**Kick-off memo: driverless pallet truck**

A public hospital group is tendering for driverless pallet trucks for its central stores. Porters now pull every pallet by hand, and the night shift cannot be staffed. We plan to build 300 a year.

The truck must:

- Carry 1.5 t with the load centre 600 mm from the pallet's near end, at least 60 mm clear of the floor.
- Enter 1,000 × 1,200 mm pallets from the 1,000 mm end. The openings are 100 mm high above 22 mm bottom boards. There is 750 mm clear between the outer blocks and a 145 mm centre block.
- Find its way in halls up to 50 m across without floor markings, also when carrying a pallet loaded to 1.6 m.
- Drive at 4 km/h, climb 5 m ramps of 5% laden, and stop laden from full speed within 1 m on the level.
- Run 4 hours on a charge at ten pallets an hour, 60 m laden and 60 m back. Staff plug it into the site's 48 V chargers.
- Let a walking porter take over and steer it by hand.

**Limits.** 1,800 mm long with any hand control parked, 1,000 mm wide, 2,100 mm high and 450 kg without load. Use is indoors on smooth, dry concrete, among staff and visitors. The tender demands ISO 3691-4, and standard sizes for bearings, tyres and seals, so that the hospitals' own workshop can replace them.

**Cost.** Works cost is to stay below €15,000. The tender weighs price at half the score.

**Our shop.** We are robot builders with a steel fabrication shop. Tooling for any single part must stay under €3,000, and two fitters assemble each truck.

---

## What 1.5 t at 600 mm asks

Payload weight is 14.7 kN. I allow 380 kg for the truck, so 1,880 kg moves. Taking rolling resistance at 1.5%, it needs 277 N on the level, and 277 + 922 = 1,200 N on the 5% ramp.

The pallet's top deck lies 122 mm above its underside. Lowered forks must pass below that, and raised forks must stand well above it.

## Where the load stands, and what steers

| Choice | Taken | Alternative and why it loses |
|---|---|---|
| Carrying | Forks with rollers near their tips | Counterbalance: 1,500 kg × 0.75 m = 1,125 kg·m. All 450 kg allowed, 0.8 m behind the axle, gives 360 |
| What rises | Forks alone | Body and forks together: the navigation scanner would shift 115 mm with every lift |
| Lift power | One hydraulic ram | Electric screw: needs its own brake and overload clutch, whose work a valve block already does; dearer |
| Driving | One steered wheel | Two fixed wheels steered by speed difference: the load rollers, 1.15 m away, would be dragged sideways under 11 kN; also a second traction drive to pay for |
| Hand control | Tiller by wire | Tiller shaft to the wheel: the upright traction motor occupies the steering axis |

The body is 430 mm deep. The steering axis stands at y = 285, 139 mm from the skirt's inner face, and the wheel sweeps √(105² + 35²) = 111 mm. At the tiller stem, y = 350, only 74 mm is left, so the wheel could not turn there.

## Forks that fit the pallet

Each fork is 174 mm wide, folded from 6.35 mm S235. The pair measures 642 mm outside and 280 mm between the wiring covers, which leaves 54 mm to the outer blocks and 67 mm to the centre block.

Fork tops are at 85 mm lowered and 200 mm raised. When the rollers climb a 22 mm board, the tips rise 22 × 1,374/1,153 = 26 mm, to 111 mm under a 122 mm deck.

The two rollers in each bogie are 100 mm apart, so the board tilts it asin(22/100) = 12.7°. Horns on the bogie plates stop it at 13.3°, before a tyre meets the fork. Skids under the fork ribs lift the rod eyes over the board.

## One ram, level forks

The ram pushes up the heel. Two struts from the deck turn a rocker as the heel rises; the rocker pulls a rod in each fork, and the rods swing the roller arms down.

- **Ram:** it carries the whole lifted weight, (1,500 + 105) × 9.81 = 15.7 kN. At 45 mm diameter that is 9.9 MPa. The relief valve opens at 12 MPa, or 19 kN, and so refuses overloads.
- **Pull rods:** 5.7 kN on an arm × 155 mm / 31 mm = 29 kN; I use 30. At the M20 × 1.5 thread root, 30 kN / 259 mm² = 116 MPa, well under 42CrMo4's yield. Each laden lift repeats that pull on a notched thread, so its fatigue life must still be worked out. Right-hand and left-hand threads let a fitter level a fork by turning its rod in place.
- **Eye bushes:** 30 kN / (16 × 25 mm) = 75 MPa, against 140 allowed for dry PTFE-lined bushes.
- **Other bushes:** stock lengths too, since bushes as long as their plates are thick would have to be cut. The 15 mm ones in the 19 mm strut lugs and levers carry 7.3 kN / (16 × 15 mm) = 30 MPa, the 20 mm rocker liners 31 kN / (50 × 20 mm) = 31 MPa. The 10 mm ones in the 8 mm bogie plates stand 2 mm out on the inner side and carry 5.7 kN / (2 × 16 × 8 mm) = 22 MPa.
- **Guidance:** four mast rollers run in two rails. The ram's spigot floats in the crosshead, so only the rollers guide the carriage.

## Keeping weight on the drive wheel

With forks down, the payload puts 14.7 × 265/1,153 = 3.4 kN on the drive end. Two 200 N/mm springs press on the drive unit, against 19 N/mm at each of two casters. The wheel therefore takes 400/438 = 91% of it. Its load is about 2.1 kN empty, 4.4 kN with the load raised and 5.2 kN as lifting begins.

| Axis | Needed | Available |
|---|---|---|
| Traction, level | 277 N × 0.105 m = 29 N·m | 61 N·m continuous |
| Traction, ramp | 126 N·m | 170 N·m peak |
| Steering at standstill | 0.5 × 5.2 kN × 70/4 mm = 46 N·m | 100 N·m |
| Lift | 15.7 kN | 19 kN |

The 27:1 gearbox gives 3,000/27 × π × 0.21 m = 73 m/min, or 4.4 km/h. Its 250 N·m rating covers the brake's 8 × 27 = 216 N·m. The steering servo drives through a 40:1 reducer and an 18:90 gear pair. The gear hangs on a crossed roller bearing, which carries the wheel load.

## Seeing over the load, stopping for people

A raised pallet loaded to 1.6 m tops out near 1.68 m. A 57 mm square post holds the 60 m lidar with its window above 1.85 m.

Two safety scanners hang at the body's front corners, inside a bumper with a contact edge. They, the edge and two stop buttons act through a safety relay. Sensors at the fork tips, a camera in the heel and two pallet switches watch the fork end.

The tiller springs upright when released, and the truck brakes. I assume 900 N from someone leaning on the level grip; its 12 mm stop pin then carries 900 × 359/44/2 = 3.7 kN at each end.

## How the pieces are made

At 300 a year and €3,000 of tooling, flat plate, folds and welds carry most of the truck.

| Pieces | Material | Process and what it asks |
|---|---|---|
| Deck, back wall, top beam | S355, 9.5–19 mm | Laser-cut; rod seats bored after welding |
| Shell, forks | S235, 6.35 mm | Laser-cut, folded, welded |
| Guide rails | Wear steel 450 HB | Milled; tracks finished after welding |
| Heel plate, cheeks, rocker lugs | S355 | Laser-cut; lugs bored in line after welding |
| Roller arms | Cast steel | Cast, then bored; inside corners rounded |
| Pull rods, link pins | 42CrMo4 | Rolled threads; turned and ground |
| Barrel, gland, ram | C45 | Turned; ram chromed |
| Steering gear, pinion | C45, 42CrMo4 | Hobbed |
| Hood, drive cover, head faces | DC01 | Laser-cut, folded, painted |
| Wiring covers | 6063-T6 | Extruded, cut, countersunk |
| Tiller's clevis cup | PA12 | Printed, no mould |

Bought complete: power unit, gearbox, servos, casters, tiller head, battery, computer and sensors.

## Cables and the one hose

Both motors ride on the drive plate and do not swivel, so their leads do not twist. The cylinder and power unit are both fixed to the chassis, so the hose stays still. Only the carriage's cables follow the lift, in a free loop from a clamp on the crosshead. Fork-tip cables run under a 7 mm cover on each fork's inner side.

## Building and servicing

1. Weld and machine the chassis and carriage, then coat them.
2. Fit rocker, arms and rods to the carriage; run it into the rails from below and pin the struts.
3. Fit the cylinder, crosshead, power unit and battery.
4. Lower the drive unit through the deck and load its springs.
5. Add casters, electrical plate and most looms, then post and tiller with theirs, and last the covers.

The hood's loom parts at a plug behind a small hatch. With the hood and battery bar off, the battery lifts straight out. The drive cover is slotted to the back and comes off with the tiller in place.

## Check against the brief

- **1.5 t at 600 mm:** not yet shown; ram margin 1.2 before friction, about 1.1 with it. Friction and carriage weight are estimates, so the pressure under full load must be measured. The bending of forks and link pins has to be calculated.
- **60 mm clear of the floor:** met; 78 mm, less about 4 mm of spring sink at the heel.
- **Pallet entry:** to be tested. There are 11 mm above the tips, but the fork sides' lower edges stand at 22 mm and have no clearance over a 22 mm bottom board. Each lowering therefore ends with a short lift: the pump runs until the lower stroke switch lets go at 4 mm. With 1 mm of run-on the forks enter and leave 5 mm up, which makes 27 mm under the sides and leaves 6 mm above the tips; how far the lift really runs on must be tested too.
- **50 m halls, 1.6 m loads:** met; 60 m range, window above 1.85 m.
- **4 km/h and 5% ramp:** speed and torque met by calculation; 4.4 km/h with the drive end ahead (2.9 km/h forks first), 126 of 170 N·m. With the drive end uphill, the ramp asks 1,200 N of 3,680 N, a grip of 0.33, still to be measured. Lowered skids clear the ramp's crest by only about 2 mm.
- **Stop within 1 m:** to be tested. The brake's 2.06 kN gives 1.22²/(2 × 1.09) = 0.68 m plus reaction. Driving forks first, braking takes weight off the drive wheel. With the mass centred 0.9 m up and 0.2 s of reaction, stopping within 1 m from 1.22 m/s would ask 1,850 N of a wheel loaded with 2,960 N, a grip of 0.63. In that direction the traction drive's speed monitor therefore holds the truck to 0.8 m/s, which asks 716 N of 3,840 N, a grip of 0.19. The grip must be measured.
- **4 hours:** to be tested; about 0.21 kW × 4 h = 0.84 kWh from 1.1 kWh.
- **48 V plug-in charging:** to be tested; the socket is there, but the site chargers must fit its plug and suit a LiFePO4 battery.
- **Hand steering:** to be tested with a porter; the manual key, throttles and an encoder for 55° to each side are there. With the tiller level the truck is about 1.87 m long.
- **Size:** met; 1,620 × 893 × 1,900 mm with the tiller parked, within 1,800 × 1,000 × 2,100 mm.
- **450 kg:** met on the 380 kg estimate; to be weighed.
- **Standard bearings, tyres and seals:** missed in part; rolling bearings, tyres and seals have standard sizes, and the wrapped bushes have stock lengths of 10 to 30 mm, which carry at most 75 of the 140 MPa allowed. But the two greased bronze sleeves on the suspension's guide rods are turned to a size of their own. Steel sleeves with stock bushes pressed in must replace them.
- **ISO 3691-4:** missed past the forks, where the tip sensors are not safety scanners; the whole truck is still to be tested. Safety-rated detection that also sees past a carried pallet must be added; its type and place have to be worked out, and the safety relay needs more inputs for it.
- **€15,000:** not costed. The single drive wheel, hydraulic lift, folded steel and two safety scanners serve it, but the detection to be added past the forks will raise the cost. The parts list must be priced.
- **€3,000 tooling, two fitters:** not costed; cut and folded parts, a printed cup and bought units serve them. The roller arms' casting pattern and the wiring covers' die need quotes, and the assembly a time plan.

Also unsettled: as lifting begins, the body sinks about 7.7 of the suspension's 10 mm, which leaves little for bumps. With the load raised, 4.1 mm is left. The buyer must tell us the highest joints and sills on the route; if they exceed that, the guide rods and sleeves need more travel.

## Open points

The model that follows still lacks these, and each holds up its release:

- People detection at the fork end
- Stock bushes in the suspension's guide sleeves, since the tender demands standard bearings

design.py (build123d, millimetres) builds the pieces and their assembly, and ends with product, the parts list, where each made piece names the folder of its shop programs. Its other words: bodies: what moves as one, the first standing still; joins: how the copies of a body hold; joints: a tree, each at 0 in the pose drawn; holds_by: the pair that keeps a setting, or hand, or load; stops: copies that meet at the end of a range; loops: pins that close a linkage; couples: gears, screws, belts and cables; followers: pushed along until they touch; rolls: how it runs on the floor; springs: their two ends; order: each copy with the way it comes from, and how far; show: about six seconds of the product at work; along: threaded on before the wire is fixed; carries: the load of its use; yearly: how many are made in a year; spec: the ratings, loads, sizes and flows of such a product; drives: what moves each axis; tools: tool points with their payload; unit: two parts of one bought reducer or screw; harnesses: wires and cables with their ends, holds and runs, cut to length. Part 1 of 5:

FILE: design.py
"""Autonomous pallet truck, 1.5 t. x runs across it, the forks point to -y, the tiller to +y; y = 0 is the back edge of the body's sides."""

from functools import cache
from math import acos, asin, atan2, cos, degrees, dist, hypot, pi, radians, sin, sqrt, tan

from build123d import *


# Stock sheet and plate
T2, T3, T5, T6, T8, T10, T13, T16, T19, T25 = 1.52, 3.04, 4.76, 6.35, 7.94, 9.53, 12.7, 15.88, 19.05, 25.4
R6, R10 = 7.7, 12.1  # inner bend radii in T6 and T10
SEAT_47 = 23.49  # radius of an N7 seat for a bearing 47 across
SLIP = 0.3  # a side, between coated pieces that slide together
CLINCH_HOLE = 5.4  # for self-clinching nuts M4
CLEAR = {3: 3.4, 4: 4.5, 5: 5.5, 6: 6.6, 8: 9, 10: 11, 12: 13.5}
PITCH = {3: 0.5, 4: 0.7, 5: 0.8, 6: 1, 8: 1.25, 10: 1.5, 12: 1.75, 16: 2, 20: 2.5}

# Chassis
HALF, FRONT, CORNER = 340, 430, 54
SKIRT_LOW, SKIRT_TOP, SIDE_TOP, TOP, SHOULDER = 28, 331, 788, 826, 30
SIDE_EDGE = [(210, SIDE_TOP), (257, 750), (290, SKIRT_TOP)]
SLING_HOLE = (72, 737)
INSIDE = HALF - T6
WALL_Y = 16
WALL_BACK = WALL_Y + T10
GATE_HALF, GATE_TOP = 118, 518
DECK_LOW = 225
DECK = DECK_LOW + T19
RIB_Y = 135
BEAM_LOW, BEAM_EDGE = 775, 56
BEAM = BEAM_LOW + T13
RAIL_X, RAIL_T, RAIL_W, RAIL_Z = 121, 31.75, 76.2, (175, 545)
RAIL_Y = WALL_BACK + RAIL_W / 2
MAST_ROLLER_D, MAST_STUD, MAST_ROLLER_Z = 52, 30, (195, 370)
MAST_SHIM = 2  # under each stud; 0 to 4, chosen from the two weldments as measured to leave 0.5 of side play a side
CASTER_X, CASTER_Y, CASTER_H, CASTER_D, CASTER_TRAIL = 244, 290, 150, 100, 30
CASTER_AXLE, CASTER_PIVOT = (-CASTER_TRAIL, CASTER_D / 2 - CASTER_H), (66, CASTER_D / 2 - CASTER_H)
CASTER_SPRING_Y, CASTER_SPRING_Z, CASTER_SWING = 40, (-102, -32), 7
CASTER_HOLES = [(x, y) for x in (-40, 40) for y in (-30, 30)]

# Bumper and corner scanners
BUMPER_X, BUMPER_Y, BUMPER_R, BUMPER_END, BUMPER_Z, BUMPER_TUBE = 424, 508, 95, 254, 51, 19.05
BUMPER_PLATE_Z = BUMPER_Z - BUMPER_TUBE / 2 - T5
EDGE_HOLE, EDGE_LEAD = (226, BUMPER_Z), (268, BUMPER_Z)  # where the safety edge's lead passes the shell and the rail
LASHING_HOLE = (240, 41)
SCANNER_Z, SCANNER_HOOD, SCANNER_OUT, SCANNER_PLUG = 93, (82, 90, 50), 52, 20
SCANNER_SCREWS, SCANNER_HOLES = [(-24, 30), (24, 30)], [(-20, 0), (20, 0)]

# Fork carriage
LIFT = 115
HEEL_HALF, HEEL_LOW, HEEL_TOP, TAB_HALF, TAB_TOP = 326, 20, 282, 113, 400
HEEL_BACK = 12.7
HEEL_FACE = HEEL_BACK - T16
HEEL_CLAMPS = [(x, 55) for x in (-308, -198, 198, 308)]  # holes inside the forks that hold the heel for milling
CAMERA_Z = 320
CAMERA_SCREWS = [(0, CAMERA_Z - 34), (0, CAMERA_Z + 34)]
PADDLE_X, PADDLE_Z, PADDLE_DEPTH, PADDLE_PROUD, PADDLE_TRAVEL = 123, 106, 8, 2, 2.5
PADDLE_POCKET, PADDLE_SCREWS, PADDLE_SOCKET = (-23, 23, -23, 39), [(-13, 31), (13, 31)], (-14, -5)
FORK_X, FORK_HALF, FORK_TOP, FORK_LOW, FORK_END = 234, 87, 85, 22, -987
FORK_IN, FORK_UNDER = FORK_HALF - T6, FORK_TOP - T6
NOSE = [(FORK_HALF, FORK_END), (74, -1022), (0, -1128, 52), (-74, -1022), (-FORK_HALF, FORK_END)]
TIP_LOW, TIP_SCANNER_Y = 32, -1047
SHOE_SCREWS = [(-946, 48), (-962, 48)]
DUCT_Y, DUCT_Z, DUCT_T = (-4, -552), 31, 7
DUCT_SCREWS = [(-14, 41), (-484, 41)]
CHEEK_X = TAB_HALF - T16
CROSSHEAD_Y = (30.5, 115)
CROSSHEAD_SCREWS = [(s * (CHEEK_X + T16 / 2), y) for s in (-1, 1) for y in (48, 86)]
HATCH_SCREWS = [(x, TAB_TOP + T25 / 2) for x in (-72, 72)]

# Lift linkage, as (y, z); it keeps the forks level within 0.4 over the stroke
ARM_PIVOT, ARM_L, ARM_EYE, ARM_HALF, ARM_OUT = (-713, 59), 156, (-30, -28), 47, 62
END_PLAY = 0.8  # beside welded and cast faces
ROLLER_D, ROLLER_W, BOGIE_HALF, BOGIE_X, BLOCK_X = 80, 70, 50, 37, ARM_HALF + END_PLAY + T25 / 2
ARM_TILT = degrees(asin((ARM_PIVOT[1] - ROLLER_D / 2) / ARM_L))
BOGIE = (ARM_PIVOT[0] - ARM_L * cos(radians(ARM_TILT)), ROLLER_D / 2)
ROLLER_WINDOW, WINDOW_LAND, WINDOW_BEVEL_HALF = [(39, -74.5, 3), (52, -18, 30), (52, 18, 30), (39, 74.5, 3)], 1.5, 34
BOGIE_HORN = (74, 16, 6)  # with the forks down it stops the bogie at 13.3 degrees, before a tyre meets the fork; a bottom board of 22 asks 12.7
ROCKER, ROCKER_D, ROD_LEVER, STRUT_LEVER, STRUT_TOP = (145, 65), 50.8, (-44, -17), (-77, 81), (69, 203)
STRUT_X, LUG_X, EYE_GAP, EYE_L, PIN_D = 182, 267, 13.2, 60, 16
LUG_TAB = (45, 70, 12)  # from, to and depth of the rocker lugs' tabs in the heel, inside the forks
JOURNAL_D, LINER_D, LINER_L, BUSH_D, BUSH_FLANGE, BUSH_SCREWS = 50, 55, 20, 62, 6, [(-32, -18), (-32, 18)]
ROD_FRONT = (ROCKER[0] + ROD_LEVER[0], ROCKER[1] + ROD_LEVER[1])
ROD_TIP = tuple(Vector(ARM_PIVOT) + Vector(ARM_EYE).rotate(Axis.Z, ARM_TILT))[:2]
STRUT_FOOT = (ROCKER[0] + STRUT_LEVER[0], ROCKER[1] + STRUT_LEVER[1])
ROD_SPAN, STRUT_L = dist(ROD_FRONT, ROD_TIP), dist(STRUT_FOOT, STRUT_TOP)
ROD_L, ROD_D, ROD_M, ROD_PITCH, ROD_THREAD, EYE_THREAD, ROD_FLATS, ROD_ACROSS = 777, 19.05, 20, 1.5, 50, 34, (660, 685), 17
SKID = [(ARM_PIVOT[0] + 18, 16), (-684, 10, 10), (-666, 10, 20), (-600, FORK_UNDER - 36, 10)]
RAM_D, RAM_Y, BARREL_BORE, BARREL_HEAD, GLAND_SPIGOT, GLAND_FLANGE, RAM_COLLAR = 45, 78, 53, 35, 10, 15, 10
RAM_SPIGOT, RAM_SEAT, RAM_FLOAT = 16, 10, 1.5
BARREL_FLOOR = BARREL_HEAD - GLAND_SPIGOT - LIFT - RAM_COLLAR
PORT_Z, PORT_TURN, PORT_FACE, PORT_SPOT = 12, 150, 47, 22
PUMP_X, PUMP_Y, PUMP_Z = -262, 115, 409

# Drive and steering
STEER_Y, WHEEL_D, WHEEL_W, SPUR_RATIO, BEVEL_RATIO = 285, 210, 70, -4.5, -6
MODULE, GEAR_TEETH, PINION_TEETH, GEAR_FACE, BACKLASH = 2.5, 90, 18, 20, 0.15
GEAR_Z, SLEW_Z, PLATE_LOW = 233, 255, 280
PLATE = PLATE_LOW + T16
PINION_TURN = 216
PINION = tuple(Vector(MODULE * (GEAR_TEETH + PINION_TEETH) / 2, 0).rotate(Axis.Z, PINION_TURN))[:2]
SPRING_X, SPRING_OD, SPRING_WIRE, SPRING_FITTED, SPRING_FREE, BUMP, DROOP = 165, 68, 11, 95, 99, 10, 3
SPRING_COILS = 4  # 200 N/mm each against 19 at each caster: the drive wheel takes nine tenths of what the payload puts on this end
SLEEVE_FLANGE, ROD_FLANGE, ROD_SPIGOT, NIPPLE_Z = 5, 8, 20, 268
ROD_SEATS, ROD_SEAT_D, ROD_SEAT_DEPTH = [(-SPRING_X, STEER_Y), (SPRING_X, STEER_Y)], 48, 1  # faced and bored in one set-up after welding
COUPLING_Z, COUPLING_HUB, COUPLING_DISC = 242, 14, 12
HOME_Z = 197
SPRING_TOP = PLATE + SLEEVE_FLANGE + SPRING_FITTED

# Covers
COVER_TOP, COVER_BACK, COVER_R = 496, 280, 3
COVER_SCREWS = [(-135, 346), (135, 346)]
COVER_EARS = [(s * (INSIDE - T10 / 2), 268) for s in (-1, 1)]  # two more screws, under the hood
COVER_STOP_X, COVER_STOP_Y, COVER_RIM = (-190, 0, 190), 325, 25
HOOD = [(WALL_BACK + 0.5, TOP), (174, TOP), (267, 752), (286, COVER_TOP + T2), (312, COVER_TOP + T2)]
HOOD_R = 6
HOOD_SCREWS = [(-262, 37), (262, 37)]
ANTENNAS, ANTENNA_Z = [(-279, 75), (-231, 75)], TOP - 3
STOP_X, START_X, RESET_X, POWER_X, BUTTON_DOWN = 273, -118, 0, 100, 80
ARCH_SCREWS = [(-50, 149), (50, 149), (-200, 232), (200, 232)]

# Post, head and screen
POST, POST_WALL, POST_Y, POST_TOP = 57.15, 3.175, 72, 1650
FOOT = BEAM + T10
FOOT_SCREWS = [(x, POST_Y + y) for x in (-116, 116) for y in (-24, 24)]
HEAD_Z, HEAD_HALF, HEAD_HOLE_Z, LAMP_Z = (1624, 1652, 1767, 1812), 63, 1711, 1783
NECK_HALF = POST / 2 + SLIP + T2
POST_SCREWS = [(x, z) for z in (1592, 1615, 1637) for x in (-14, 14)]
LID_SCREW_Z = HEAD_Z[3] - T10 / 2
HEIGHT, LIDAR_D, NOSE_TOP, HEAD_CAMERA_SCREWS = 1900, 80, 24, (38, 78)
SCREEN_W, SCREEN_H, SCREEN_D, SCREEN_Z = 286, 191, 53, 1330
SCREEN_Y = POST_Y + POST / 2
SCREEN_SCREWS = [(x, z) for x in (-133, 133) for z in (-82, 82)]
CASE_SCREWS = [(x, z) for x in (-14, 14) for z in (-50, 50)]

# Tiller; outlines are (y, z) from its pivot
TILLER_Y, TILLER_Z, TILLER_PITCH, TILLER_SWING = 350, 618, (-53, 28), 55
BRIDGE, BRIDGE_X, BRIDGE_T = COVER_TOP - T2, 214, T10
BRIDGE_SCREWS = [(x, TILLER_Y + y) for x in (-244, 244) for y in (-24, 24)]
HOUSING_H, STEM_BEARING_W, COLLAR_TOP, CUP_R, TILLER_HALF = 48, 15, -48, 55, 35
STOP_D, STOP_L, STOP_R, STOP_ANGLE = 12, 90, 44, -53  # one solid pin through both cheeks; 900 N on the level grip puts 3.7 kN on each end
STOP_AT = (STOP_R * cos(radians(STOP_ANGLE)), STOP_R * sin(radians(STOP_ANGLE)))
TILLER_IN = TILLER_HALF - T6
ARBOR_HALF, ARBOR_BORE = TILLER_IN - T5 - END_PLAY, PIN_D + 0.5
DRAG_PADS, DRAG_BORE, PAD_L = [(-29, 0), (29, 0)], 10, 6
DRAG_OD, DRAG_WIRE, DRAG_COILS, DRAG_FITTED, DRAG_FREE = 9.6, 1.6, 6, 16, 22  # 130 N on each pad: 1.5 N m against the swivel
ARM_BACK, ARM_FRONT = [(-34, 17), (62, 207)], [(58, 33), (82, 163)]
NECK_SCREWS = [(61, 169), (55, 150)]
GRIP = [(30, 106, 0), (63, 103, -2), (123, 88, -9), (170, 66, -17), (186, 38, -20), (171, 2, -17), (126, -23, -9), (30, -26, 0)]
GRIP_PLANE = Plane(Pos(0, 143, 216) * Rot(33, 0, 0))
WING_PLANES = [Plane(GRIP_PLANE.location * Rot(0, droop, 0)) for droop in (-7, 7)]
KEYS, WING_TOP = [(112, 0), (96, 15), (80, 30)], 24

# Electrics
PANEL_Y, PANEL_Z = 40, (560, 768)
PANEL_FACE = PANEL_Y + T5
PANEL_SCREWS = [(x, z) for x in (-312, 180, 312) for z in (572, 757)]
BOARD_W, BOARD_H, BOARD_T, BOARD_X, BOARD_Z, BOARD_GAP = 230, 110, 1.6, -25, 700, 10
BOARD_HOLES = [(x, y) for x in (-110, -37, 37, 110) for y in (-50, 50)]
BATTERY, BATTERY_AT, TIE_ROD_Y = (150, 155, 280), (245, 138), 94
# Flanged units: width, height, depth, and the place of their middle
PANEL_UNITS = {"Computer": (140, 110, 55, -236, 690), "Converter": (100, 52, 30, -246, 603), "Sounder": (56, 52, 22, -140, 596), "Safety relay": (68, 96, 90, 134, 700),
               "Fuse box": (124, 70, 40, 85, 598), "Contactor": (80, 56, 55, -45, 596)}  # all beside the battery's way out
DECK_UNITS = {"Traction drive": (104, 52, 150, 296, 300), "Steering drive": (104, 40, 120, -296, 300)}
CHARGE_AT, DECK_GROMMETS = (242, 600), [(-276, 380), (276, 380)]
CABLE_RAIL_Y, CABLE_RAIL_Z = PANEL_FACE + 80, 632
RAIL_FINGERS = {"J7": -125, "J8": -80, "J6": -8, "J4": 13, "J5": 36, "J9": 66, "J11": 92}
RAIL_ENDS, RAIL_TIES = (-215, 165), {"right": -28, "middle": -102, "left": -185}
RAIL_PILLARS = [(x, CABLE_RAIL_Z + 3) for x in (-150, 157)]
# Sockets and terminals on the units' faces: place, width and height
SOCKET_H = 3
DRIVE_SOCKETS = {"supply": (-38, 0, 20, 12), "motor": (-3, 0, 46, 12), "encoder": (29, 0, 12, 10), "signals": (44, 0, 10, 19)}
SOCKETS = {
    "Battery": {"power": (-45, 45, 42, 22), "signals": (-34, 0, 14, 14)},
    "Computer": {"power": (-50, 36, 20, 13), "aerial 1": (43, 40, 9, 9), "aerial 2": (-5, 40, 9, 9), "lan 1": (-48, 0, 17, 16), "lan 2": (-12, 0, 17, 16), "usb 1": (-48, -36, 18, 10), "usb 2": (-12, -36, 18, 10)},
    "Converter": {"in": (10, -10, 20, 10), "out": (-30, -10, 20, 10)},
    "Sounder": {"all": (-10, -10, 10, 8)},
    "Safety relay": {"inputs": (6, 24, 12, 42), "outputs": (6, -22, 12, 22)},
    "Fuse box": {key: (u, v, 22, 14) for key, u, v in (("battery", -46, 8), ("charge", -46, -20), ("traction", -18, -20), ("contactor", 46, -20), ("pump", -10, 8), ("steering", 18, 8), ("converter", 46, 8))},
    "Contactor": {"main": (-18, -14, 24, 14), "coil": (22, -10, 12, 10)},
    "Traction drive": DRIVE_SOCKETS, "Steering drive": DRIVE_SOCKETS,
}
# Connectors of the I/O board: place, and the nets from pin 1 on
BOARD_PLUGS = {
    "J1": (19, -42, "VIN GND"),
    "J2": (92, 42, "+24V GND CANH CANL"),
    "J3": (55, 42, "+24V GND +24V LAMP_L +24V LAMP_R +24V GND"),
    "J4": (-55, 42, "TEST1 STOP1 TEST2 STOP2 +24S START +24S PAUSE WAKE_A WAKE_B"),
    "J5": (-55, -42, "+24S GND TIP_L +24S GND TIP_R +24S PALLET_L +24S PALLET_R"),
    "J6": (-17, -42, "+24S GND CANH CANL +24S MANUAL AUTO BELLY +24S GND CANH CANL +24S TILLER_UP +24S TILLER_DOWN"),
    "J7": (92, -42, "HYD VALVE HYD PUMP +24S GND LOWERED +24S GND RAISED +24V SOUNDER"),
    "J8": (58, -42, "CANH CANL SAFE1 +24D GND SAFE2 STRAIGHT2 +24S GND OSSD_L1 OSSD_L2 FIELD1 FIELD2 FIELD3 WARN_L +24S GND STRAIGHT1"),
    "J9": (-88, -42, "CANH CANL SAFE1 +24D GND SAFE2 SLOW1 SLOW2 FORKWARD +24S GND OSSD_R1 OSSD_R2 FIELD1 FIELD2 FIELD3 WARN_R TEST3 EDGE GND"),
    "J10": (-87, 42, "TEST1 STOP1 TEST2 STOP2 TEST3 EDGE TEST4 UNPLUGGED OSSD_L1 OSSD_L2 OSSD_R1 OSSD_R2 START MANUAL AUTO BELLY TILLER_UP TILLER_DOWN SLOW1 SLOW2 FORKWARD STRAIGHT1 STRAIGHT2 MIRROR"),
    "J11": (-100, -16, "CANH CANL WAKE_A WAKE_B COIL GND +24S MIRROR TEST4 UNPLUGGED"),
    "J13": (-98, 14, "+24V GND SAFE1 RUN SAFE2 HYD COIL FIELD1 FIELD2 FIELD3"),
}

ADD, CUT, KEEP = Mode.ADD, Mode.SUBTRACT, Mode.INTERSECT
X, Y, Z = Vector(1, 0, 0), Vector(0, 1, 0), Vector(0, 0, 1)
SIDES, SIDE_NAMES = (-1, 1), ("left", "right")
SIDED = list(zip(SIDE_NAMES, SIDES))


# Features. "axis" is "x" with outlines in (y, z), "y" with (x, z), "z" with (x, y), or a plane; a and b are measured along it.
def sketch_plane(axis, a):
    if isinstance(axis, Plane):
        return axis.offset(a), axis.z_dir
    return {"x": (Plane.YZ.offset(a), X), "y": (Plane.XZ.offset(-a), Y), "z": (Plane.XY.offset(a), Z)}[axis]


def outline(plane, corners):
    """A polygon; a corner's third number is its radius."""
    if sum(p[0] * q[1] - p[1] * q[0] for p, q in zip(corners, [*corners[1:], corners[0]])) < 0:
        corners = corners[::-1]
    with BuildSketch(plane) as sketch:
        Polygon(*[c[:2] for c in corners], align=None)
        for c in corners:
            if len(c) > 2 and c[2]:
                fillet(sketch.vertices().sort_by_distance((c[0], c[1], 0))[0], c[2])
    return sketch.sketch


def plate(axis, corners, a, b, mode=ADD):
    plane, way = sketch_plane(axis, min(a, b))
    extrude(outline(plane, corners), abs(b - a), dir=way, mode=mode)


def rounds(axis, centres, d, a, b, mode=ADD):
    plane, way = sketch_plane(axis, min(a, b))
    with BuildSketch(plane) as sketch:
        with Locations(*centres):
            Circle(d / 2)
    extrude(sketch.sketch, abs(b - a), dir=way, mode=mode)


def holes(axis, centres, d, a, b):
    rounds(axis, centres, d, a, b, CUT)


def block(x0, x1, y0, y1, z0, z1, mode=ADD):
    plate("z", rect(x0, x1, y0, y1), z0, z1, mode)


def link(axis, circles, a, b, mode=ADD):
    """The outline of a belt round circles (u, v, radius), listed anticlockwise."""
    plane, way = sketch_plane(axis, min(a, b))
    tangents = []
    for p, q in zip(circles, [*circles[1:], circles[0]]):
        normal = atan2(q[1] - p[1], q[0] - p[0]) - acos((p[2] - q[2]) / dist(p[:2], q[:2]))
        tangents += [(c[0] + c[2] * cos(normal), c[1] + c[2] * sin(normal)) for c in (p, q)]
    with BuildSketch(plane) as sketch:
        with BuildLine():
            for k in range(0, len(tangents), 2):
                side = Line(tangents[k], tangents[k + 1])
                TangentArc(side @ 1, tangents[(k + 2) % len(tangents)], tangent=side % 1)
        make_face()
    extrude(sketch.sketch, abs(b - a), dir=way, mode=mode)


def strip(axis, path, t, r, a, b):
    """Folded sheet: path is one face, the metal lies to its left, r is the inner radius."""
    ways = [atan2(q[1] - p[1], q[0] - p[0]) for p, q in zip(path, path[1:])]
    near, far = [], []
    for p, before, after in zip(path, [ways[0], *ways], [*ways, ways[-1]]):
        turn = (after - before + pi) % (2 * pi) - pi
        reach, normal = t / cos(turn / 2), before + turn / 2 + pi / 2
        radii = (0, 0) if abs(turn) < 1e-6 else (r + t, r) if turn > 0 else (r, r + t)
        near.append((*p, radii[0]))
        far.append((p[0] + reach * cos(normal), p[1] + reach * sin(normal), radii[1]))
    plate(axis, near + far[::-1], a, b)


def turned(profile, mode=ADD):
    """A profile of (radius, z) revolved about Z."""
    revolve(outline(Plane.XZ, profile), Axis.Z, mode=mode)


def teeth(count, a, b):
    """A spur gear with 20 degree involute flanks and a tooth on +X."""
    pitch = MODULE * count / 2
    base, root, tip = pitch * cos(radians(20)), pitch - 1.25 * MODULE, pitch + MODULE
    involute = lambda r: tan(acos(min(base / r, 1))) - acos(min(base / r, 1))
    half = lambda r: (pi * MODULE / 2 - BACKLASH) / (2 * pitch) + involute(pitch) - involute(r)
    low = max(base, root - 0.1)
    spot = lambda r, side: (r * cos(half(r)), side * r * sin(half(r)))
    with BuildSketch() as tooth:
        with BuildLine():
            for side in SIDES:
                ThreePointArc(spot(low, side), spot((low + tip) / 2, side), spot(tip, side))
            Line(spot(tip, -1), spot(tip, 1))
            Polyline(spot(low, -1), spot(root - 1, -1), spot(root - 1, 1), spot(low, 1))
        make_face()
    with BuildSketch(Plane.XY.offset(a)) as sketch:
        Circle(root)
        with PolarLocations(0, count):
            add(tooth.sketch)
    extrude(sketch.sketch, b - a, dir=Z)


def rect(u0, u1, v0, v1, r=0):
    return [(u0, v0, r), (u1, v0, r), (u1, v1, r), (u0, v1, r)]


def centred(w, h, r=0):
    return rect(-w / 2, w / 2, -h / 2, h / 2, r)


def both(half):
    """An outline from its right half."""
    return [*half, *[(-c[0], *c[1:]) for c in half[::-1]]]


def circle_of(count, d, start=0):
    return [(d / 2 * cos(radians(start + 360 * k / count)), d / 2 * sin(radians(start + 360 * k / count))) for k in range(count)]


def hexagon(across):
    return circle_of(6, across * 2 / sqrt(3))


def moved(points, u, v):
    return [(p[0] + u, p[1] + v, *p[2:]) for p in points]


def slope(p, q):
    """The plane across the truck through p and q (y, z): its v runs from p to q."""
    return Plane((0, *p), x_dir=X, z_dir=X.cross(Vector(0, q[0] - p[0], q[1] - p[1])))


def at(x, y, z, way=Z, across=None):
    """A place whose z points along way."""
    way = Vector(way)
    return Plane((x, y, z), x_dir=across or (Y if abs(way.X) > 0.9 else X if abs(way.X) < 1e-6 else Z.cross(way)), z_dir=way).location


O = [(0, 0)]
BUTTON_PLANE, ARCH_PLANE = slope(HOOD[1], HOOD[2]), slope(HOOD[2], HOOD[3])
ARM_COVER_PLANE = slope(ARM_FRONT[1], ARM_FRONT[0])
ARM_COVER_SCREWS = [(s * (TILLER_HALF - T6 / 2), v) for s in SIDES for v in (20, 112)]
CORNER_PLANES = [Plane(at(s * (HALF - CORNER / 2), FRONT - CORNER / 2, SCANNER_Z, Vector(s, 1, 0).normalized())) for s in SIDES]
UNIT_EARS = {name: [(s * (size[0] / 2 + 7), 0) for s in SIDES] for name, size in {**PANEL_UNITS, **DECK_UNITS}.items()}


# Chassis
@cache
def make_shell():
    with BuildPart() as part:
        strip("z", both([(HALF, 0), (HALF, FRONT - CORNER), (HALF - CORNER, FRONT)]), T6, R6, SKIRT_LOW, SIDE_TOP)
        plate("x", [(0, SKIRT_LOW), (FRONT + 1, SKIRT_LOW), (FRONT + 1, SKIRT_TOP), (*SIDE_EDGE[2], 5), (*SIDE_EDGE[1], 10), (*SIDE_EDGE[0], 10), (0, SIDE_TOP, 14)], -HALF - 1, HALF + 1, KEEP)
        holes("x", [SLING_HOLE], 14, -HALF, HALF)
        holes("x", [CHARGE_AT], 30.5, 0, HALF)
        holes("x", [LASHING_HOLE], 11, -HALF, 0)
        holes("x", [EDGE_HOLE], 12, 0, HALF)  # M12 x 1.5 for a cable gland
        for corner in CORNER_PLANES:
            holes(corner, SCANNER_SCREWS, CLEAR[4], -T6, 0)
            holes(corner, [(0, SCANNER_PLUG)], 16, -T6, 0)
    return part.part


@cache
def make_back_wall():
    with BuildPart() as part:
        plate("y", both([(GATE_HALF, GATE_TOP, 5), (GATE_HALF, DECK_LOW), (300, DECK_LOW, 5), (300, SKIRT_LOW), (INSIDE, SKIRT_LOW), (INSIDE, TOP - SHOULDER + T6), (HALF - SHOULDER, TOP)]), WALL_Y, WALL_BACK)
    return part.part


@cache
def deck_blank():
    rail_back, mitre = WALL_BACK + RAIL_W + 0.3, CORNER - T6 * (2 - sqrt(2))
    with BuildPart() as part:
        plate("z", both([(42, 29), (55, 46), (TAB_HALF - MAST_STUD - 3, 46), (TAB_HALF - MAST_STUD - 3, rail_back, 8), (RAIL_X + RAIL_T + 0.3, rail_back), (RAIL_X + RAIL_T + 0.3, WALL_BACK), (INSIDE, WALL_BACK),
                         (INSIDE, FRONT - T6 - mitre, 10), (INSIDE - mitre, FRONT - T6, 10)]), DECK_LOW, DECK)
        holes("z", [(0, STEER_Y)], 238, DECK_LOW, DECK)
        with BuildSketch(Plane.XY.offset(DECK_LOW)):  # way of the gearbox's lug; its ends are the steering stops
            with Locations((0, STEER_Y)):
                Circle(127)
            with Locations((0, STEER_Y - 20)):
                Rectangle(280, 160, align=(Align.CENTER, Align.MIN), mode=KEEP)
        extrude(amount=T19, mode=CUT)
        holes("z", moved([PINION], 0, STEER_Y), 58, DECK_LOW, DECK)
        holes("z", [(0, RAM_Y)], 62.6, DECK_LOW, DECK)
        holes("z", moved(circle_of(4, 80, PORT_TURN + 45), 0, RAM_Y) + BRIDGE_SCREWS + moved([(0, -TIE_ROD_Y), (0, TIE_ROD_Y)], *BATTERY_AT), 8, DECK_LOW, DECK)
        holes("z", ROD_SEATS, ROD_SPIGOT, DECK_LOW, DECK)
        holes("z", [(size[3], size[4] + u) for name, size in DECK_UNITS.items() for u, _ in UNIT_EARS[name]], 4, DECK - 8, DECK)
        holes("z", DECK_GROMMETS, 22, DECK_LOW, DECK)
    return part.part


@cache
def make_deck():
    with BuildPart() as part:
        add(deck_blank())
        holes("z", ROD_SEATS, ROD_SEAT_D, DECK - ROD_SEAT_DEPTH, DECK)
    return part.part


@cache
def make_deck_rib():
    with BuildPart() as part:
        plate("y", both([(160, DECK), (160, DECK + 30), (90, DECK + 70)]), RIB_Y, RIB_Y + T13)
    return part.part


@cache
def make_top_beam():
    with BuildPart() as part:
        plate("z", both([(INSIDE, WALL_BACK), (INSIDE, BEAM_EDGE), (164, BEAM_EDGE, 8), (144, 122, 20)]), BEAM_LOW, BEAM)
        plate("z", moved(centred(48, 48, 10), 0, POST_Y), BEAM_LOW, BEAM, CUT)
        holes("z", FOOT_SCREWS, 8, BEAM_LOW, BEAM)
        holes("z", HOOD_SCREWS, 6, BEAM_LOW, BEAM)
    return part.part


RAIL_GROOVE = (MAST_ROLLER_D + 0.5, 22.5)
FLAT_SWITCH_SCREWS = [(0, -8), (0, 8)]
SWITCH_Z = [TAB_TOP + 4, TAB_TOP + T25 + LIFT - 4]  # the flag's edge trips each 4 before the end of the stroke
SWITCH_T, FLAG_GAP, FLAG_SCREWS = 8, 3, [(-84, 100), (-66, 100)]
SWITCH_FACE = WALL_BACK + RAIL_W + T5 + SWITCH_T
LOOP_CLAMP, LOOP_CLAMP_SCREW, LOOP_D = (72, 103), (57, 103), 10  # under the crosshead


@cache
def make_guide_rail():  # 9.4 kN on a roller presses the track with 815 MPa, where it yields at 2000; both tracks are finished together once welded to the wall
    with BuildPart() as part:
        plate("z", centred(RAIL_Z[1] - RAIL_Z[0], RAIL_W), -RAIL_T, 0)
        plate("z", centred(RAIL_Z[1] - RAIL_Z[0], RAIL_GROOVE[0]), -RAIL_GROOVE[1], 0, CUT)
    return part.part


@cache
def make_switch_strip():  # carries the stroke switches on the back of one rail
    with BuildPart() as part:
        plate("y", rect(-RAIL_X - 26, -RAIL_X - 2, SWITCH_Z[0] - 16, SWITCH_Z[1] + 16), WALL_BACK + RAIL_W, WALL_BACK + RAIL_W + T5)
        holes("y", [(-RAIL_X - 12, z + dz) for z in SWITCH_Z for dz in (-8, 8)], 3, WALL_BACK + RAIL_W, WALL_BACK + RAIL_W + T5)
    return part.part


@cache
def make_home_pad():  # carries the steering's home switch
    with BuildPart() as part:
        plate("z", centred(26, 40, 3), 0, T5)
        holes("z", FLAT_SWITCH_SCREWS, 3, 0, T5)
    return part.part


@cache
def make_strut_lug():
    with BuildPart() as part:
        plate("z", both([(30, DECK_LOW - STRUT_TOP[1]), (18, -19, 16)]), -T19 / 2, T19 / 2)
        holes("z", O, PIN_D + 2, -T19, T19)
    return part.part


@cache
def make_caster_pedestal():
    with BuildPart() as part:
        strip("x", both([(-64, DECK_LOW - CASTER_H), (-64, 0)]), T10, R10, -55, 55)
        holes("z", CASTER_HOLES, 8, 0, T10)
    return part.part


@cache
def make_pump_bracket():
    with BuildPart() as part:
        plate("y", moved(both([(56, DECK), (56, PUMP_Z + 22, 12)]), PUMP_X, 0), PUMP_Y + 52, PUMP_Y + 52 + T8)
        holes("y", [(PUMP_X + s * 41, PUMP_Z) for s in SIDES], CLEAR[8], PUMP_Y, PUMP_Y + 70)
    return part.part


def boss(length, d, thread):
    with BuildPart() as part:
        turned([(thread / 2, 0), (d / 2, 0), (d / 2, length - 0.5), (d / 2 - 0.5, length), (thread / 2, length)])
    return part.part


@cache
def make_panel_boss():
    return boss(PANEL_Y - WALL_BACK, 18, 6)


@cache
def make_battery_tray():  # the battery is charged in place; with the hood and its bar off it lifts straight out
    w, h = BATTERY[0] / 2 + 2, BATTERY[1] / 2 + 2
    with BuildPart() as part:
        strip("y", [(-w, 25), (-w, 0), (w, 0), (w, 25)], T2, T2, 5 - h, h - 5)
        strip("x", [(-h, 25), (-h, 0), (h, 0), (h, 25)], T2, T2, 5 - w, w - 5)
    return part.part


@cache
def make_battery_bar():
    with BuildPart() as part:
        plate("z", centred(28, 2 * TIE_ROD_Y + 26, 6), 0, T6)
        holes("z", [(0, -TIE_ROD_Y), (0, TIE_ROD_Y)], CLEAR[8], 0, T6)
    return part.part


@cache
def make_electrical_plate():
    with BuildPart() as part:
        plate("y", rect(-326, 326, *PANEL_Z, 6), PANEL_Y, PANEL_FACE)
        holes("y", PANEL_SCREWS, 7.5, PANEL_Y, PANEL_FACE)
        holes("y", [(size[3] + u, size[4]) for name, size in PANEL_UNITS.items() for u, _ in UNIT_EARS[name]], 4, PANEL_Y, PANEL_FACE)
        holes("y", moved(BOARD_HOLES, BOARD_X, BOARD_Z), 3, PANEL_Y, PANEL_FACE)
        holes("y", RAIL_PILLARS, 5, PANEL_Y, PANEL_FACE)
    return part.part


@cache
def make_cable_rail():
    with BuildPart() as part:
        strip("x", moved([(14, 14), (0, 14), (0, -8)], CABLE_RAIL_Y, CABLE_RAIL_Z), T2, T2, *RAIL_ENDS)
        for x in RAIL_FINGERS.values():
            plate("z", moved(both([(3, 14), (3, 26), (6, 26), (6, 30, 2)]), x, CABLE_RAIL_Y), CABLE_RAIL_Z + 14 - T2, CABLE_RAIL_Z + 14)
        for x in RAIL_TIES.values():
            plate("y", moved(centred(6, 3, 1), x, CABLE_RAIL_Z + 1), CABLE_RAIL_Y, CABLE_RAIL_Y + T2, CUT)
        holes("y", RAIL_PILLARS, CLEAR[5], CABLE_RAIL_Y, CABLE_RAIL_Y + T2)
    return part.part


@cache
def make_io_board():
    with BuildPart() as part:
        plate("z", centred(BOARD_W, BOARD_H), 0, BOARD_T)
        holes("z", BOARD_HOLES, 3.2, 0, BOARD_T)
    return part.part


# Bumper
def bumper_line(out):
    """The right half of a line that runs beside the bumper rail's middle."""
    return [(BUMPER_X + out, BUMPER_END), (BUMPER_X + out, BUMPER_Y + out, BUMPER_R + out)]


def bumper_band(inner, outer, low, high, mode=ADD):
    plate("z", both(bumper_line(outer)) + both(bumper_line(inner))[::-1], BUMPER_Z + low, BUMPER_Z + high, mode)


BUMPER_WALL = 2


@cache
def make_bumper_rail():
    h = BUMPER_TUBE / 2
    with BuildPart() as part:
        bumper_band(-h, h, -h, h)
        bumper_band(BUMPER_WALL - h, h - BUMPER_WALL, BUMPER_WALL - h, h - BUMPER_WALL, CUT)
        holes("x", [EDGE_LEAD], 10, 0, BUMPER_X + h)
    return part.part


GUARD_ENDS = (HALF, EDGE_HOLE[0]), (BUMPER_X - BUMPER_TUBE / 2, EDGE_LEAD[0])
GUARD_L, GUARD_SLANT = dist(*GUARD_ENDS), degrees(atan2(EDGE_LEAD[0] - EDGE_HOLE[0], GUARD_ENDS[1][0] - HALF))


@cache
def make_lead_guard():  # an offcut of the rail's tube, in which the safety edge's lead crosses to the shell
    h, mitre = BUMPER_TUBE / 2, BUMPER_TUBE / 2 * tan(radians(GUARD_SLANT))
    with BuildPart() as part:
        plate("z", [(-mitre, -h), (GUARD_L - mitre, -h), (GUARD_L + mitre, h), (mitre, h)], -h, h)
        plate("x", centred(BUMPER_TUBE - 2 * BUMPER_WALL, BUMPER_TUBE - 2 * BUMPER_WALL), -h, GUARD_L + h, CUT)
    return part.part


@cache
def make_bumper_edge():
    h = BUMPER_TUBE / 2
    with BuildPart() as part:
        with BuildLine(Plane.XY.offset(BUMPER_Z)) as path:
            FilletPolyline(*both([(BUMPER_X, BUMPER_END), (BUMPER_X, BUMPER_Y)]), radius=BUMPER_R)
        sweep(outline(Plane.XZ.offset(-BUMPER_END), moved([(h, -11), (h + 13, -11, 6), (h + 13, 11, 6), (h, 11)], BUMPER_X, BUMPER_Z)), path.wire())
    return part.part


@cache
def make_bumper_plate():
    with BuildPart() as part:
        plate("z", both([(HALF - CORNER, FRONT), (HALF + 0.3, FRONT - CORNER), (HALF + 0.3, BUMPER_END), *bumper_line(4)]), BUMPER_PLATE_Z, BUMPER_PLATE_Z + T5)
        for s in SIDES:
            for window in ([(371, 268), (408, 268), (408, 382), (371, 346)], [(358, 388), (378, 388), (408, 416), (405, 440), (378, 478), (335, 492), (290, 492), (290, 452)]):
                plate("z", [(s * x, y, 5) for x, y in window], BUMPER_PLATE_Z, BUMPER_PLATE_Z + T5, CUT)
        plate("z", rect(-22, 22, 462, 478, 5), BUMPER_PLATE_Z, BUMPER_PLATE_Z + T5, CUT)
    return part.part


@cache
def tray(width, height, depth, t=T2):
    """A folded box with its floor on z = 0."""
    w, h, bend = width / 2, height / 2, 2 * t + 0.3
    with BuildPart() as part:
        strip("y", [(-w, bend), (-w, 0), (w, 0), (w, bend)], t, t, bend - h, h - bend)
        strip("x", [(-h, bend), (-h, 0), (h, 0), (h, bend)], t, t, bend - w, w - bend)
        for s in SIDES:
            block(s * (w - t), s * w, -h, h, bend, depth)
            block(1.4 * t - w, w - 1.4 * t, s * (h - t), s * h, bend, depth)
    return part.part


@cache
def bevelled_tray(width, height, depth, t, bevel, side):
    """A folded box with its floor on z = 0, whose two corners toward side * y are cut off."""
    w, h, bend = side * width / 2, side * height / 2, 2 * t + 0.3
    rim, halves = both([(w, -h), (w, h - side * bevel), (w - side * bevel, h)]), [1, *[tan(pi / 8)] * 4, 1]
    with BuildPart() as part:
        plate("z", both([(w - side * bend, side * bend - h), (w - side * bend, h - side * (bevel + bend * halves[1])), (w - side * (bevel + bend * halves[1]), h - side * bend)]), 0, t)
        for k, q in enumerate(rim):
            p, a, b = rim[k - 1], halves[k - 1], halves[k]
            along, length = (Vector(q) - Vector(p)).normalized(), dist(p, q)
            strip(Plane(p, x_dir=Z.cross(along), z_dir=along), [(0, bend), (0, 0), (bend, 0)], t, t, a * bend, length - b * bend)
            plate(Plane(p, x_dir=along, z_dir=along.cross(Z)), rect(a * t + 0.2, length - b * t - 0.2, bend, depth), -t, 0)
    return part.part


@cache
def make_scanner_hood():
    with BuildPart() as part:
        add(bevelled_tray(*SCANNER_HOOD, T3, 12, 1))
        holes("z", moved(SCANNER_HOLES, 0, SCANNER_OUT - SCANNER_HOOD[1] / 2), CLEAR[4], 0, T3)
        holes("y", [(x, SCANNER_HOOD[2] - up) for x, up in SCANNER_SCREWS], CLINCH_HOLE, -SCANNER_HOOD[1], 0)
        holes("y", [(0, SCANNER_HOOD[2] - SCANNER_PLUG)], 16, -SCANNER_HOOD[1], 0)
    return part.part


def countersink(place, d, depth):
    """For an ISO 10642 head."""
    with Locations(place):
        CounterSinkHole(CLEAR[d] / 2, 1.12 * d, depth, 90)


# Fork carriage
@cache
def make_heel_plate():
    with BuildPart() as part:
        plate("y", both([(HEEL_HALF, HEEL_LOW), (HEEL_HALF, HEEL_TOP, 25), (TAB_HALF, HEEL_TOP, 15), (TAB_HALF, TAB_TOP, 15)]), HEEL_FACE, HEEL_BACK)
        plate("y", moved(centred(114, 43, 3), 0, CAMERA_Z), HEEL_FACE, HEEL_BACK, CUT)
        for s in SIDES:
            plate("y", moved(rect(-17, 17, 0, 64, 8), s * FORK_X, 0), HEEL_FACE, HEEL_BACK, CUT)
            plate("y", moved(rect(-8, 8, 0, 40, 4), s * (FORK_X - FORK_HALF), 0), HEEL_FACE, HEEL_BACK, CUT)
            plate("y", rect(s * (LUG_X - 0.2), s * (LUG_X + T25 + 0.2), LUG_TAB[0] - 0.2, LUG_TAB[1] + 0.2), HEEL_FACE, HEEL_BACK, CUT)
            plate("y", moved(rect(*PADDLE_POCKET, 4.8), s * PADDLE_X, PADDLE_Z), HEEL_FACE, HEEL_FACE + PADDLE_DEPTH, CUT)  # round corners
            holes("y", [(s * (PADDLE_X + PADDLE_SOCKET[0]), PADDLE_Z + PADDLE_SOCKET[1])], 12, HEEL_FACE, HEEL_BACK)
            holes("y", moved(PADDLE_SCREWS, s * PADDLE_X, PADDLE_Z), 3, HEEL_FACE, HEEL_BACK)
        holes("y", CAMERA_SCREWS, 4, HEEL_BACK - 7.5, HEEL_BACK)
        holes("y", HEEL_CLAMPS, CLEAR[5], HEEL_FACE, HEEL_BACK)
    return part.part


@cache
def make_carriage_cheek():
    with BuildPart() as part:
        plate("x", [(HEEL_BACK, 122), (45, 122), (99, 170), (99, TAB_TOP), (26, TAB_TOP), (HEEL_BACK, TAB_TOP - 15)], -T16 / 2, T16 / 2)
        holes("x", [(RAIL_Y, z) for z in MAST_ROLLER_Z], 20, -T16, T16)
        holes("z", [(0, y) for _, y in CROSSHEAD_SCREWS[:2]], 10, TAB_TOP - 23, TAB_TOP)
    return part.part


def rocker_lug(bore):
    heel = HEEL_BACK - ROCKER[0]
    with BuildPart() as part:
        plate("z", [(heel, -42), (32, -42, 8), (32, 42, 8), (heel, 42)], -T25 / 2, T25 / 2)
        block(heel - LUG_TAB[2], heel, LUG_TAB[0] - ROCKER[1], LUG_TAB[1] - ROCKER[1], -T25 / 2, T25 / 2)
        holes("z", O, bore, -T25, T25)
        block(0, 34, -ROCKER_D / 2, ROCKER_D / 2, -T25, T25, CUT)
        holes("z", BUSH_SCREWS, 5, -T25, T25)
    return part.part


@cache
def make_rocker_lug():  # both are bored in line after welding; the shaft enters by the slot, and its bush then locks it in
    return rocker_lug(BUSH_D)


@cache
def fork_blank():
    y = ARM_PIVOT[0]
    with BuildPart() as part:
        strip("y", both([(FORK_HALF, FORK_LOW), (FORK_HALF, FORK_TOP)]), T6, R6, FORK_END, HEEL_FACE)
        plate("x", [(y - 40, FORK_LOW), (FORK_END, TIP_LOW), (FORK_END, FORK_LOW)], -FORK_HALF, FORK_HALF, CUT)
        for window in (rect(-45, 45, -624, -537, 6), moved(both(ROLLER_WINDOW), 0, BOGIE[0]), rect(22, 49, y - 14, y + 12, 3), rect(-49, -22, y - 14, y + 12, 3), rect(-6, 6, y - 40, y - 12, 5)):
            plate("z", window, FORK_UNDER, FORK_TOP, CUT)
        holes("z", [(s * BLOCK_X, y) for s in SIDES], 7, FORK_UNDER, FORK_TOP)
        holes("x", [ARM_PIVOT], 22.5, -FORK_HALF, FORK_HALF)
        for s in SIDES:
            for screw in SHOE_SCREWS:
                countersink(at(s * FORK_HALF, *screw, s * X), 5, T6)
        plate("x", rect(DUCT_Y[1] + 3, DUCT_Y[1] + 58, DUCT_Z - 3.5, DUCT_Z + 7, 3), -FORK_HALF, -FORK_IN, CUT)
        holes("x", DUCT_SCREWS, 4, -FORK_HALF, -FORK_IN)
    return part.part


BEVEL_Y, BEVEL_Z = [BOGIE[0] + s * (ROLLER_WINDOW[-1][1] - 1) for s in SIDES], FORK_TOP - WINDOW_LAND + 1


@cache
def make_right_fork():  # the ends of the rollers' window are bevelled from below, so that the bogie can rock
    reach = BEVEL_Z - FORK_UNDER
    with BuildPart() as part:
        add(fork_blank())
        for y in BEVEL_Y:
            plate("x", [(y - reach, FORK_UNDER), (y + reach, FORK_UNDER), (y, BEVEL_Z)], -WINDOW_BEVEL_HALF, WINDOW_BEVEL_HALF, CUT)
            with Locations(*[(s * WINDOW_BEVEL_HALF, y, FORK_UNDER) for s in SIDES]):
                Cone(reach, 0, reach, align=(Align.CENTER, Align.CENTER, Align.MIN), mode=CUT)
    return part.part


def mirrored(piece):
    with BuildPart() as part:
        add(piece)
        mirror(about=Plane.YZ, mode=Mode.REPLACE)
    return part.part


@cache
def make_left_fork():
    return mirrored(make_right_fork())


@cache
def make_fork_nose():
    with BuildPart() as part:
        plate("z", NOSE, FORK_UNDER, FORK_TOP)
    return part.part


@cache
def make_nose_cheek():
    with BuildPart() as part:
        plate("x", rect(2.4, dist(NOSE[0], NOSE[1]), TIP_LOW, FORK_UNDER), -T6 / 2, T6 / 2)
    return part.part


@cache
def make_pivot_block():
    top = FORK_UNDER - ARM_PIVOT[1]
    with BuildPart() as part:
        plate("x", both([(18, top), (18, -18, 17)]), -T25 / 2, T25 / 2)
        holes("x", O, 22, -T25, T25)
        holes("z", O, 6, 0, top)
    return part.part


@cache
def make_fork_rib():  # carries the pull rod's thrust back to the heel; its skid lifts the rod's eye over a pallet's bottom board
    with BuildPart() as part:
        plate("x", [*SKID, (HEEL_FACE, SKID[-1][1]), (HEEL_FACE, FORK_UNDER), (SKID[0][0], FORK_UNDER)], -T13 / 2, T13 / 2)
    return part.part


@cache
def make_tip_shoe():
    low, back = TIP_LOW - T5 - 0.5, SHOE_SCREWS[0][0] + 10
    with BuildPart() as part:
        strip("y", both([(SLIP - FORK_IN, 60), (SLIP - FORK_IN, low)]), T5, T5, back - 38, back)
        plate("z", [(70, back - 38), (70, back - 44), (FORK_HALF - 2, back - 44), *NOSE[1:4], (2 - FORK_HALF, back - 44), (-70, back - 44), (-70, back - 38)], low, low + T5)
        plate("z", rect(-50, 50, back - 30, back + 10, 6), low, low + T5, CUT)
        holes("x", SHOE_SCREWS, 5, -FORK_HALF, FORK_HALF)
        holes("z", [(s * 20, TIP_SCANNER_Y) for s in SIDES], CLEAR[4], low, low + T5)
    return part.part


DUCT = [(0, -7), (0, -3.5), (-5.5, -3.5), (-5.5, 3.5), (0, 3.5), (0, 16), (-DUCT_T, 16), (-DUCT_T, -7)]


@cache
def make_right_wiring_cover():
    with BuildPart() as part:
        plate("y", moved(DUCT, 0, DUCT_Z), *DUCT_Y)
        for screw in DUCT_SCREWS:
            countersink(at(-DUCT_T, *screw, -X), 4, DUCT_T)
    return part.part


@cache
def make_left_wiring_cover():
    return mirrored(make_right_wiring_cover())

@cache
def make_crosshead():
    with BuildPart() as part:
        plate("z", rect(-TAB_HALF - 4, TAB_HALF + 4, *CROSSHEAD_Y, 4), TAB_TOP, TAB_TOP + T25)
        holes("z", CROSSHEAD_SCREWS, CLEAR[10], TAB_TOP, TAB_TOP + T25)
        holes("z", [(0, RAM_Y)], RAM_SPIGOT + 4, TAB_TOP, TAB_TOP + T25)
        holes("y", HATCH_SCREWS, 4, CROSSHEAD_Y[0], CROSSHEAD_Y[0] + 8)
        holes("z", FLAG_SCREWS, 5, TAB_TOP + T25 - 10, TAB_TOP + T25)
        holes("z", [LOOP_CLAMP_SCREW], 5, TAB_TOP, TAB_TOP + 11)
    return part.part


@cache
def make_switch_flag():  # passes the broad, sensing faces of the stroke switches; its slots set the gap
    y, top, (left, right) = SWITCH_FACE + FLAG_GAP, TAB_TOP + T25, (FLAG_SCREWS[0][0] - 9, FLAG_SCREWS[1][0] + 9)
    with BuildPart() as part:
        strip("x", [(90, top), (y, top), (y, TAB_TOP)], T3, T3, left, right)
        plate("y", [(left, TAB_TOP), (left, top - 6), (left - 4, top - 6, 1.5), (left - 4, top, 2), (-RAIL_X - 26, top, 2), (-RAIL_X - 26, TAB_TOP, 2)], y, y + T3)
        for u, v in FLAG_SCREWS:
            link("z", [(u, v - 2, CLEAR[5] / 2), (u, v + 2, CLEAR[5] / 2)], top, top + T3, CUT)
    return part.part


@cache
def make_sliding_hatch():  # closes the wall's opening, and rises behind the wall
    with BuildPart() as part:
        plate("y", rect(-TAB_HALF, TAB_HALF, TAB_TOP + 1, GATE_TOP + 8, 3), CROSSHEAD_Y[0] - T2, CROSSHEAD_Y[0])
        holes("y", HATCH_SCREWS, CLEAR[4], 0, CROSSHEAD_Y[0])
    return part.part


@cache
def make_camera_bracket():
    with BuildPart() as part:
        strip("x", moved([(HEEL_BACK, 43), (HEEL_BACK, 21), (27, 21), (27, -21), (HEEL_BACK, -21), (HEEL_BACK, -43)], 0, CAMERA_Z), T2, T2, -28, 28)
        for x, z in CAMERA_SCREWS:
            link("y", [(x - 3, z, 2.25), (x + 3, z, 2.25)], 0, 20, CUT)
        holes("y", [(s * 20, CAMERA_Z) for s in SIDES], CLEAR[4], 20, 30)
    return part.part


# Lift linkage
ROCKER_HALF, JOURNAL, JOURNAL_FROM = LUG_X + T25, JOURNAL_D - 0.04, LUG_X - 2
FLAT_CUTTER = 12.7


@cache
def make_rocker_shaft():  # its journals are ground in line once the levers are welded on
    with BuildPart() as part:
        rounds("z", O, ROCKER_D, -JOURNAL_FROM, JOURNAL_FROM)
        rounds("z", O, JOURNAL, -ROCKER_HALF, ROCKER_HALF)
    return part.part


@cache
def make_rocker_bush():  # a closed cup for the dry-running liner; its floor locates the shaft
    bore, r = LINER_D / 2, BUSH_D / 2 - 0.02
    with BuildPart() as part:
        turned([(bore + 0.5, -T25), (r - 1, -T25), (r, 1 - T25), (r, 0), (42, 0), (42, BUSH_FLANGE), (0, BUSH_FLANGE), (0, END_PLAY), (bore, END_PLAY), (bore, 1 - T25)])
        holes("z", BUSH_SCREWS, CLEAR[5], 0, BUSH_FLANGE)
    return part.part


def lever(end, t, hub, bore):
    with BuildPart() as part:
        link("z", [(0, 0, hub), (*end, 17)], -t / 2, t / 2)
        holes("z", O, ROCKER_D + 0.3, -t, t)
        holes("z", [end], bore, -t, t)
    return part.part


@cache
def make_rod_lever():
    return lever(ROD_LEVER, T13, 37, PIN_D)


@cache
def make_strut_lever():  # hollowed where it passes the strut's lug at full lift
    with BuildPart() as part:
        add(lever(STRUT_LEVER, T19, 35, PIN_D + 2))
        holes("z", [(13, 108)], 140, -T19, T19)
    return part.part


@cache
def make_strut_plate():
    with BuildPart() as part:
        link("z", [(0, 0, 17), (STRUT_L, 0, 17)], -T8 / 2, T8 / 2)
        holes("z", [(0, 0), (STRUT_L, 0)], PIN_D, -T8, T8)
    return part.part


@cache
def make_rod_eye():
    with BuildPart() as part:
        rounds("z", O, 32, -T25 / 2, T25 / 2)
        block(0, EYE_L, -16, 16, -T25 / 2, T25 / 2)
        holes("z", O, PIN_D + 2, -T25, T25)
        holes("x", O, ROD_M, EYE_L - EYE_THREAD, EYE_L)
    return part.part


@cache
def make_adjusting_eye():  # its thread is left-hand, which the notches mark
    with BuildPart() as part:
        add(make_rod_eye())
        holes("z", [(EYE_L - 8, s * 17.5) for s in SIDES], 6, -T25, T25)
    return part.part


@cache
def make_pull_rod():  # rolled threads, right-hand at the arm and left-hand at the rocker: turning it in place levels the fork
    with BuildPart() as part:
        rounds("x", O, ROD_D, 0, ROD_L)
        rounds("x", O, ROD_M, 0, ROD_THREAD)
        rounds("x", O, ROD_M, ROD_L - ROD_THREAD, ROD_L)
        for s in SIDES:
            link("z", [(x, s * (ROD_ACROSS + FLAT_CUTTER) / 2, FLAT_CUTTER / 2) for x in ROD_FLATS], -ROD_D, ROD_D, CUT)
    return part.part


ARM_WEB = -47


def inside_corner(solid, edge):
    """Metal lies more than half way round this edge."""
    across_it = Plane(edge @ 0.5, z_dir=edge % 0.5)
    return sum(solid.is_inside(across_it.from_local_coords(point)) for point in circle_of(24, 0.6, 6)) > 14


@cache
def roller_arm_casting():
    with BuildPart() as part:
        rounds("x", [(ARM_WEB, 0)], 28, -ARM_HALF, ARM_HALF)
        for s in SIDES:
            link("x", [(0, 0, 18), (ARM_WEB, 0, 16), (*ARM_EYE, 15)], s * EYE_GAP, s * ARM_HALF)
            rounds("x", O, 41, s * 24, s * ARM_HALF)
            link("x", [(ARM_WEB, 0, 20.5), (-ARM_L, 0, 18)], s * (BOGIE_X + T8 + END_PLAY), s * ARM_OUT)
        fillet([edge for edge in part.edges() if inside_corner(part.part, edge)], 1)
    return part.part


@cache
def make_roller_arm():
    with BuildPart() as part:
        add(roller_arm_casting())
        holes("x", O, 25, -ARM_OUT, ARM_OUT)
        holes("x", [ARM_EYE, (-ARM_L, 0)], PIN_D, -ARM_OUT, ARM_OUT)
    return part.part
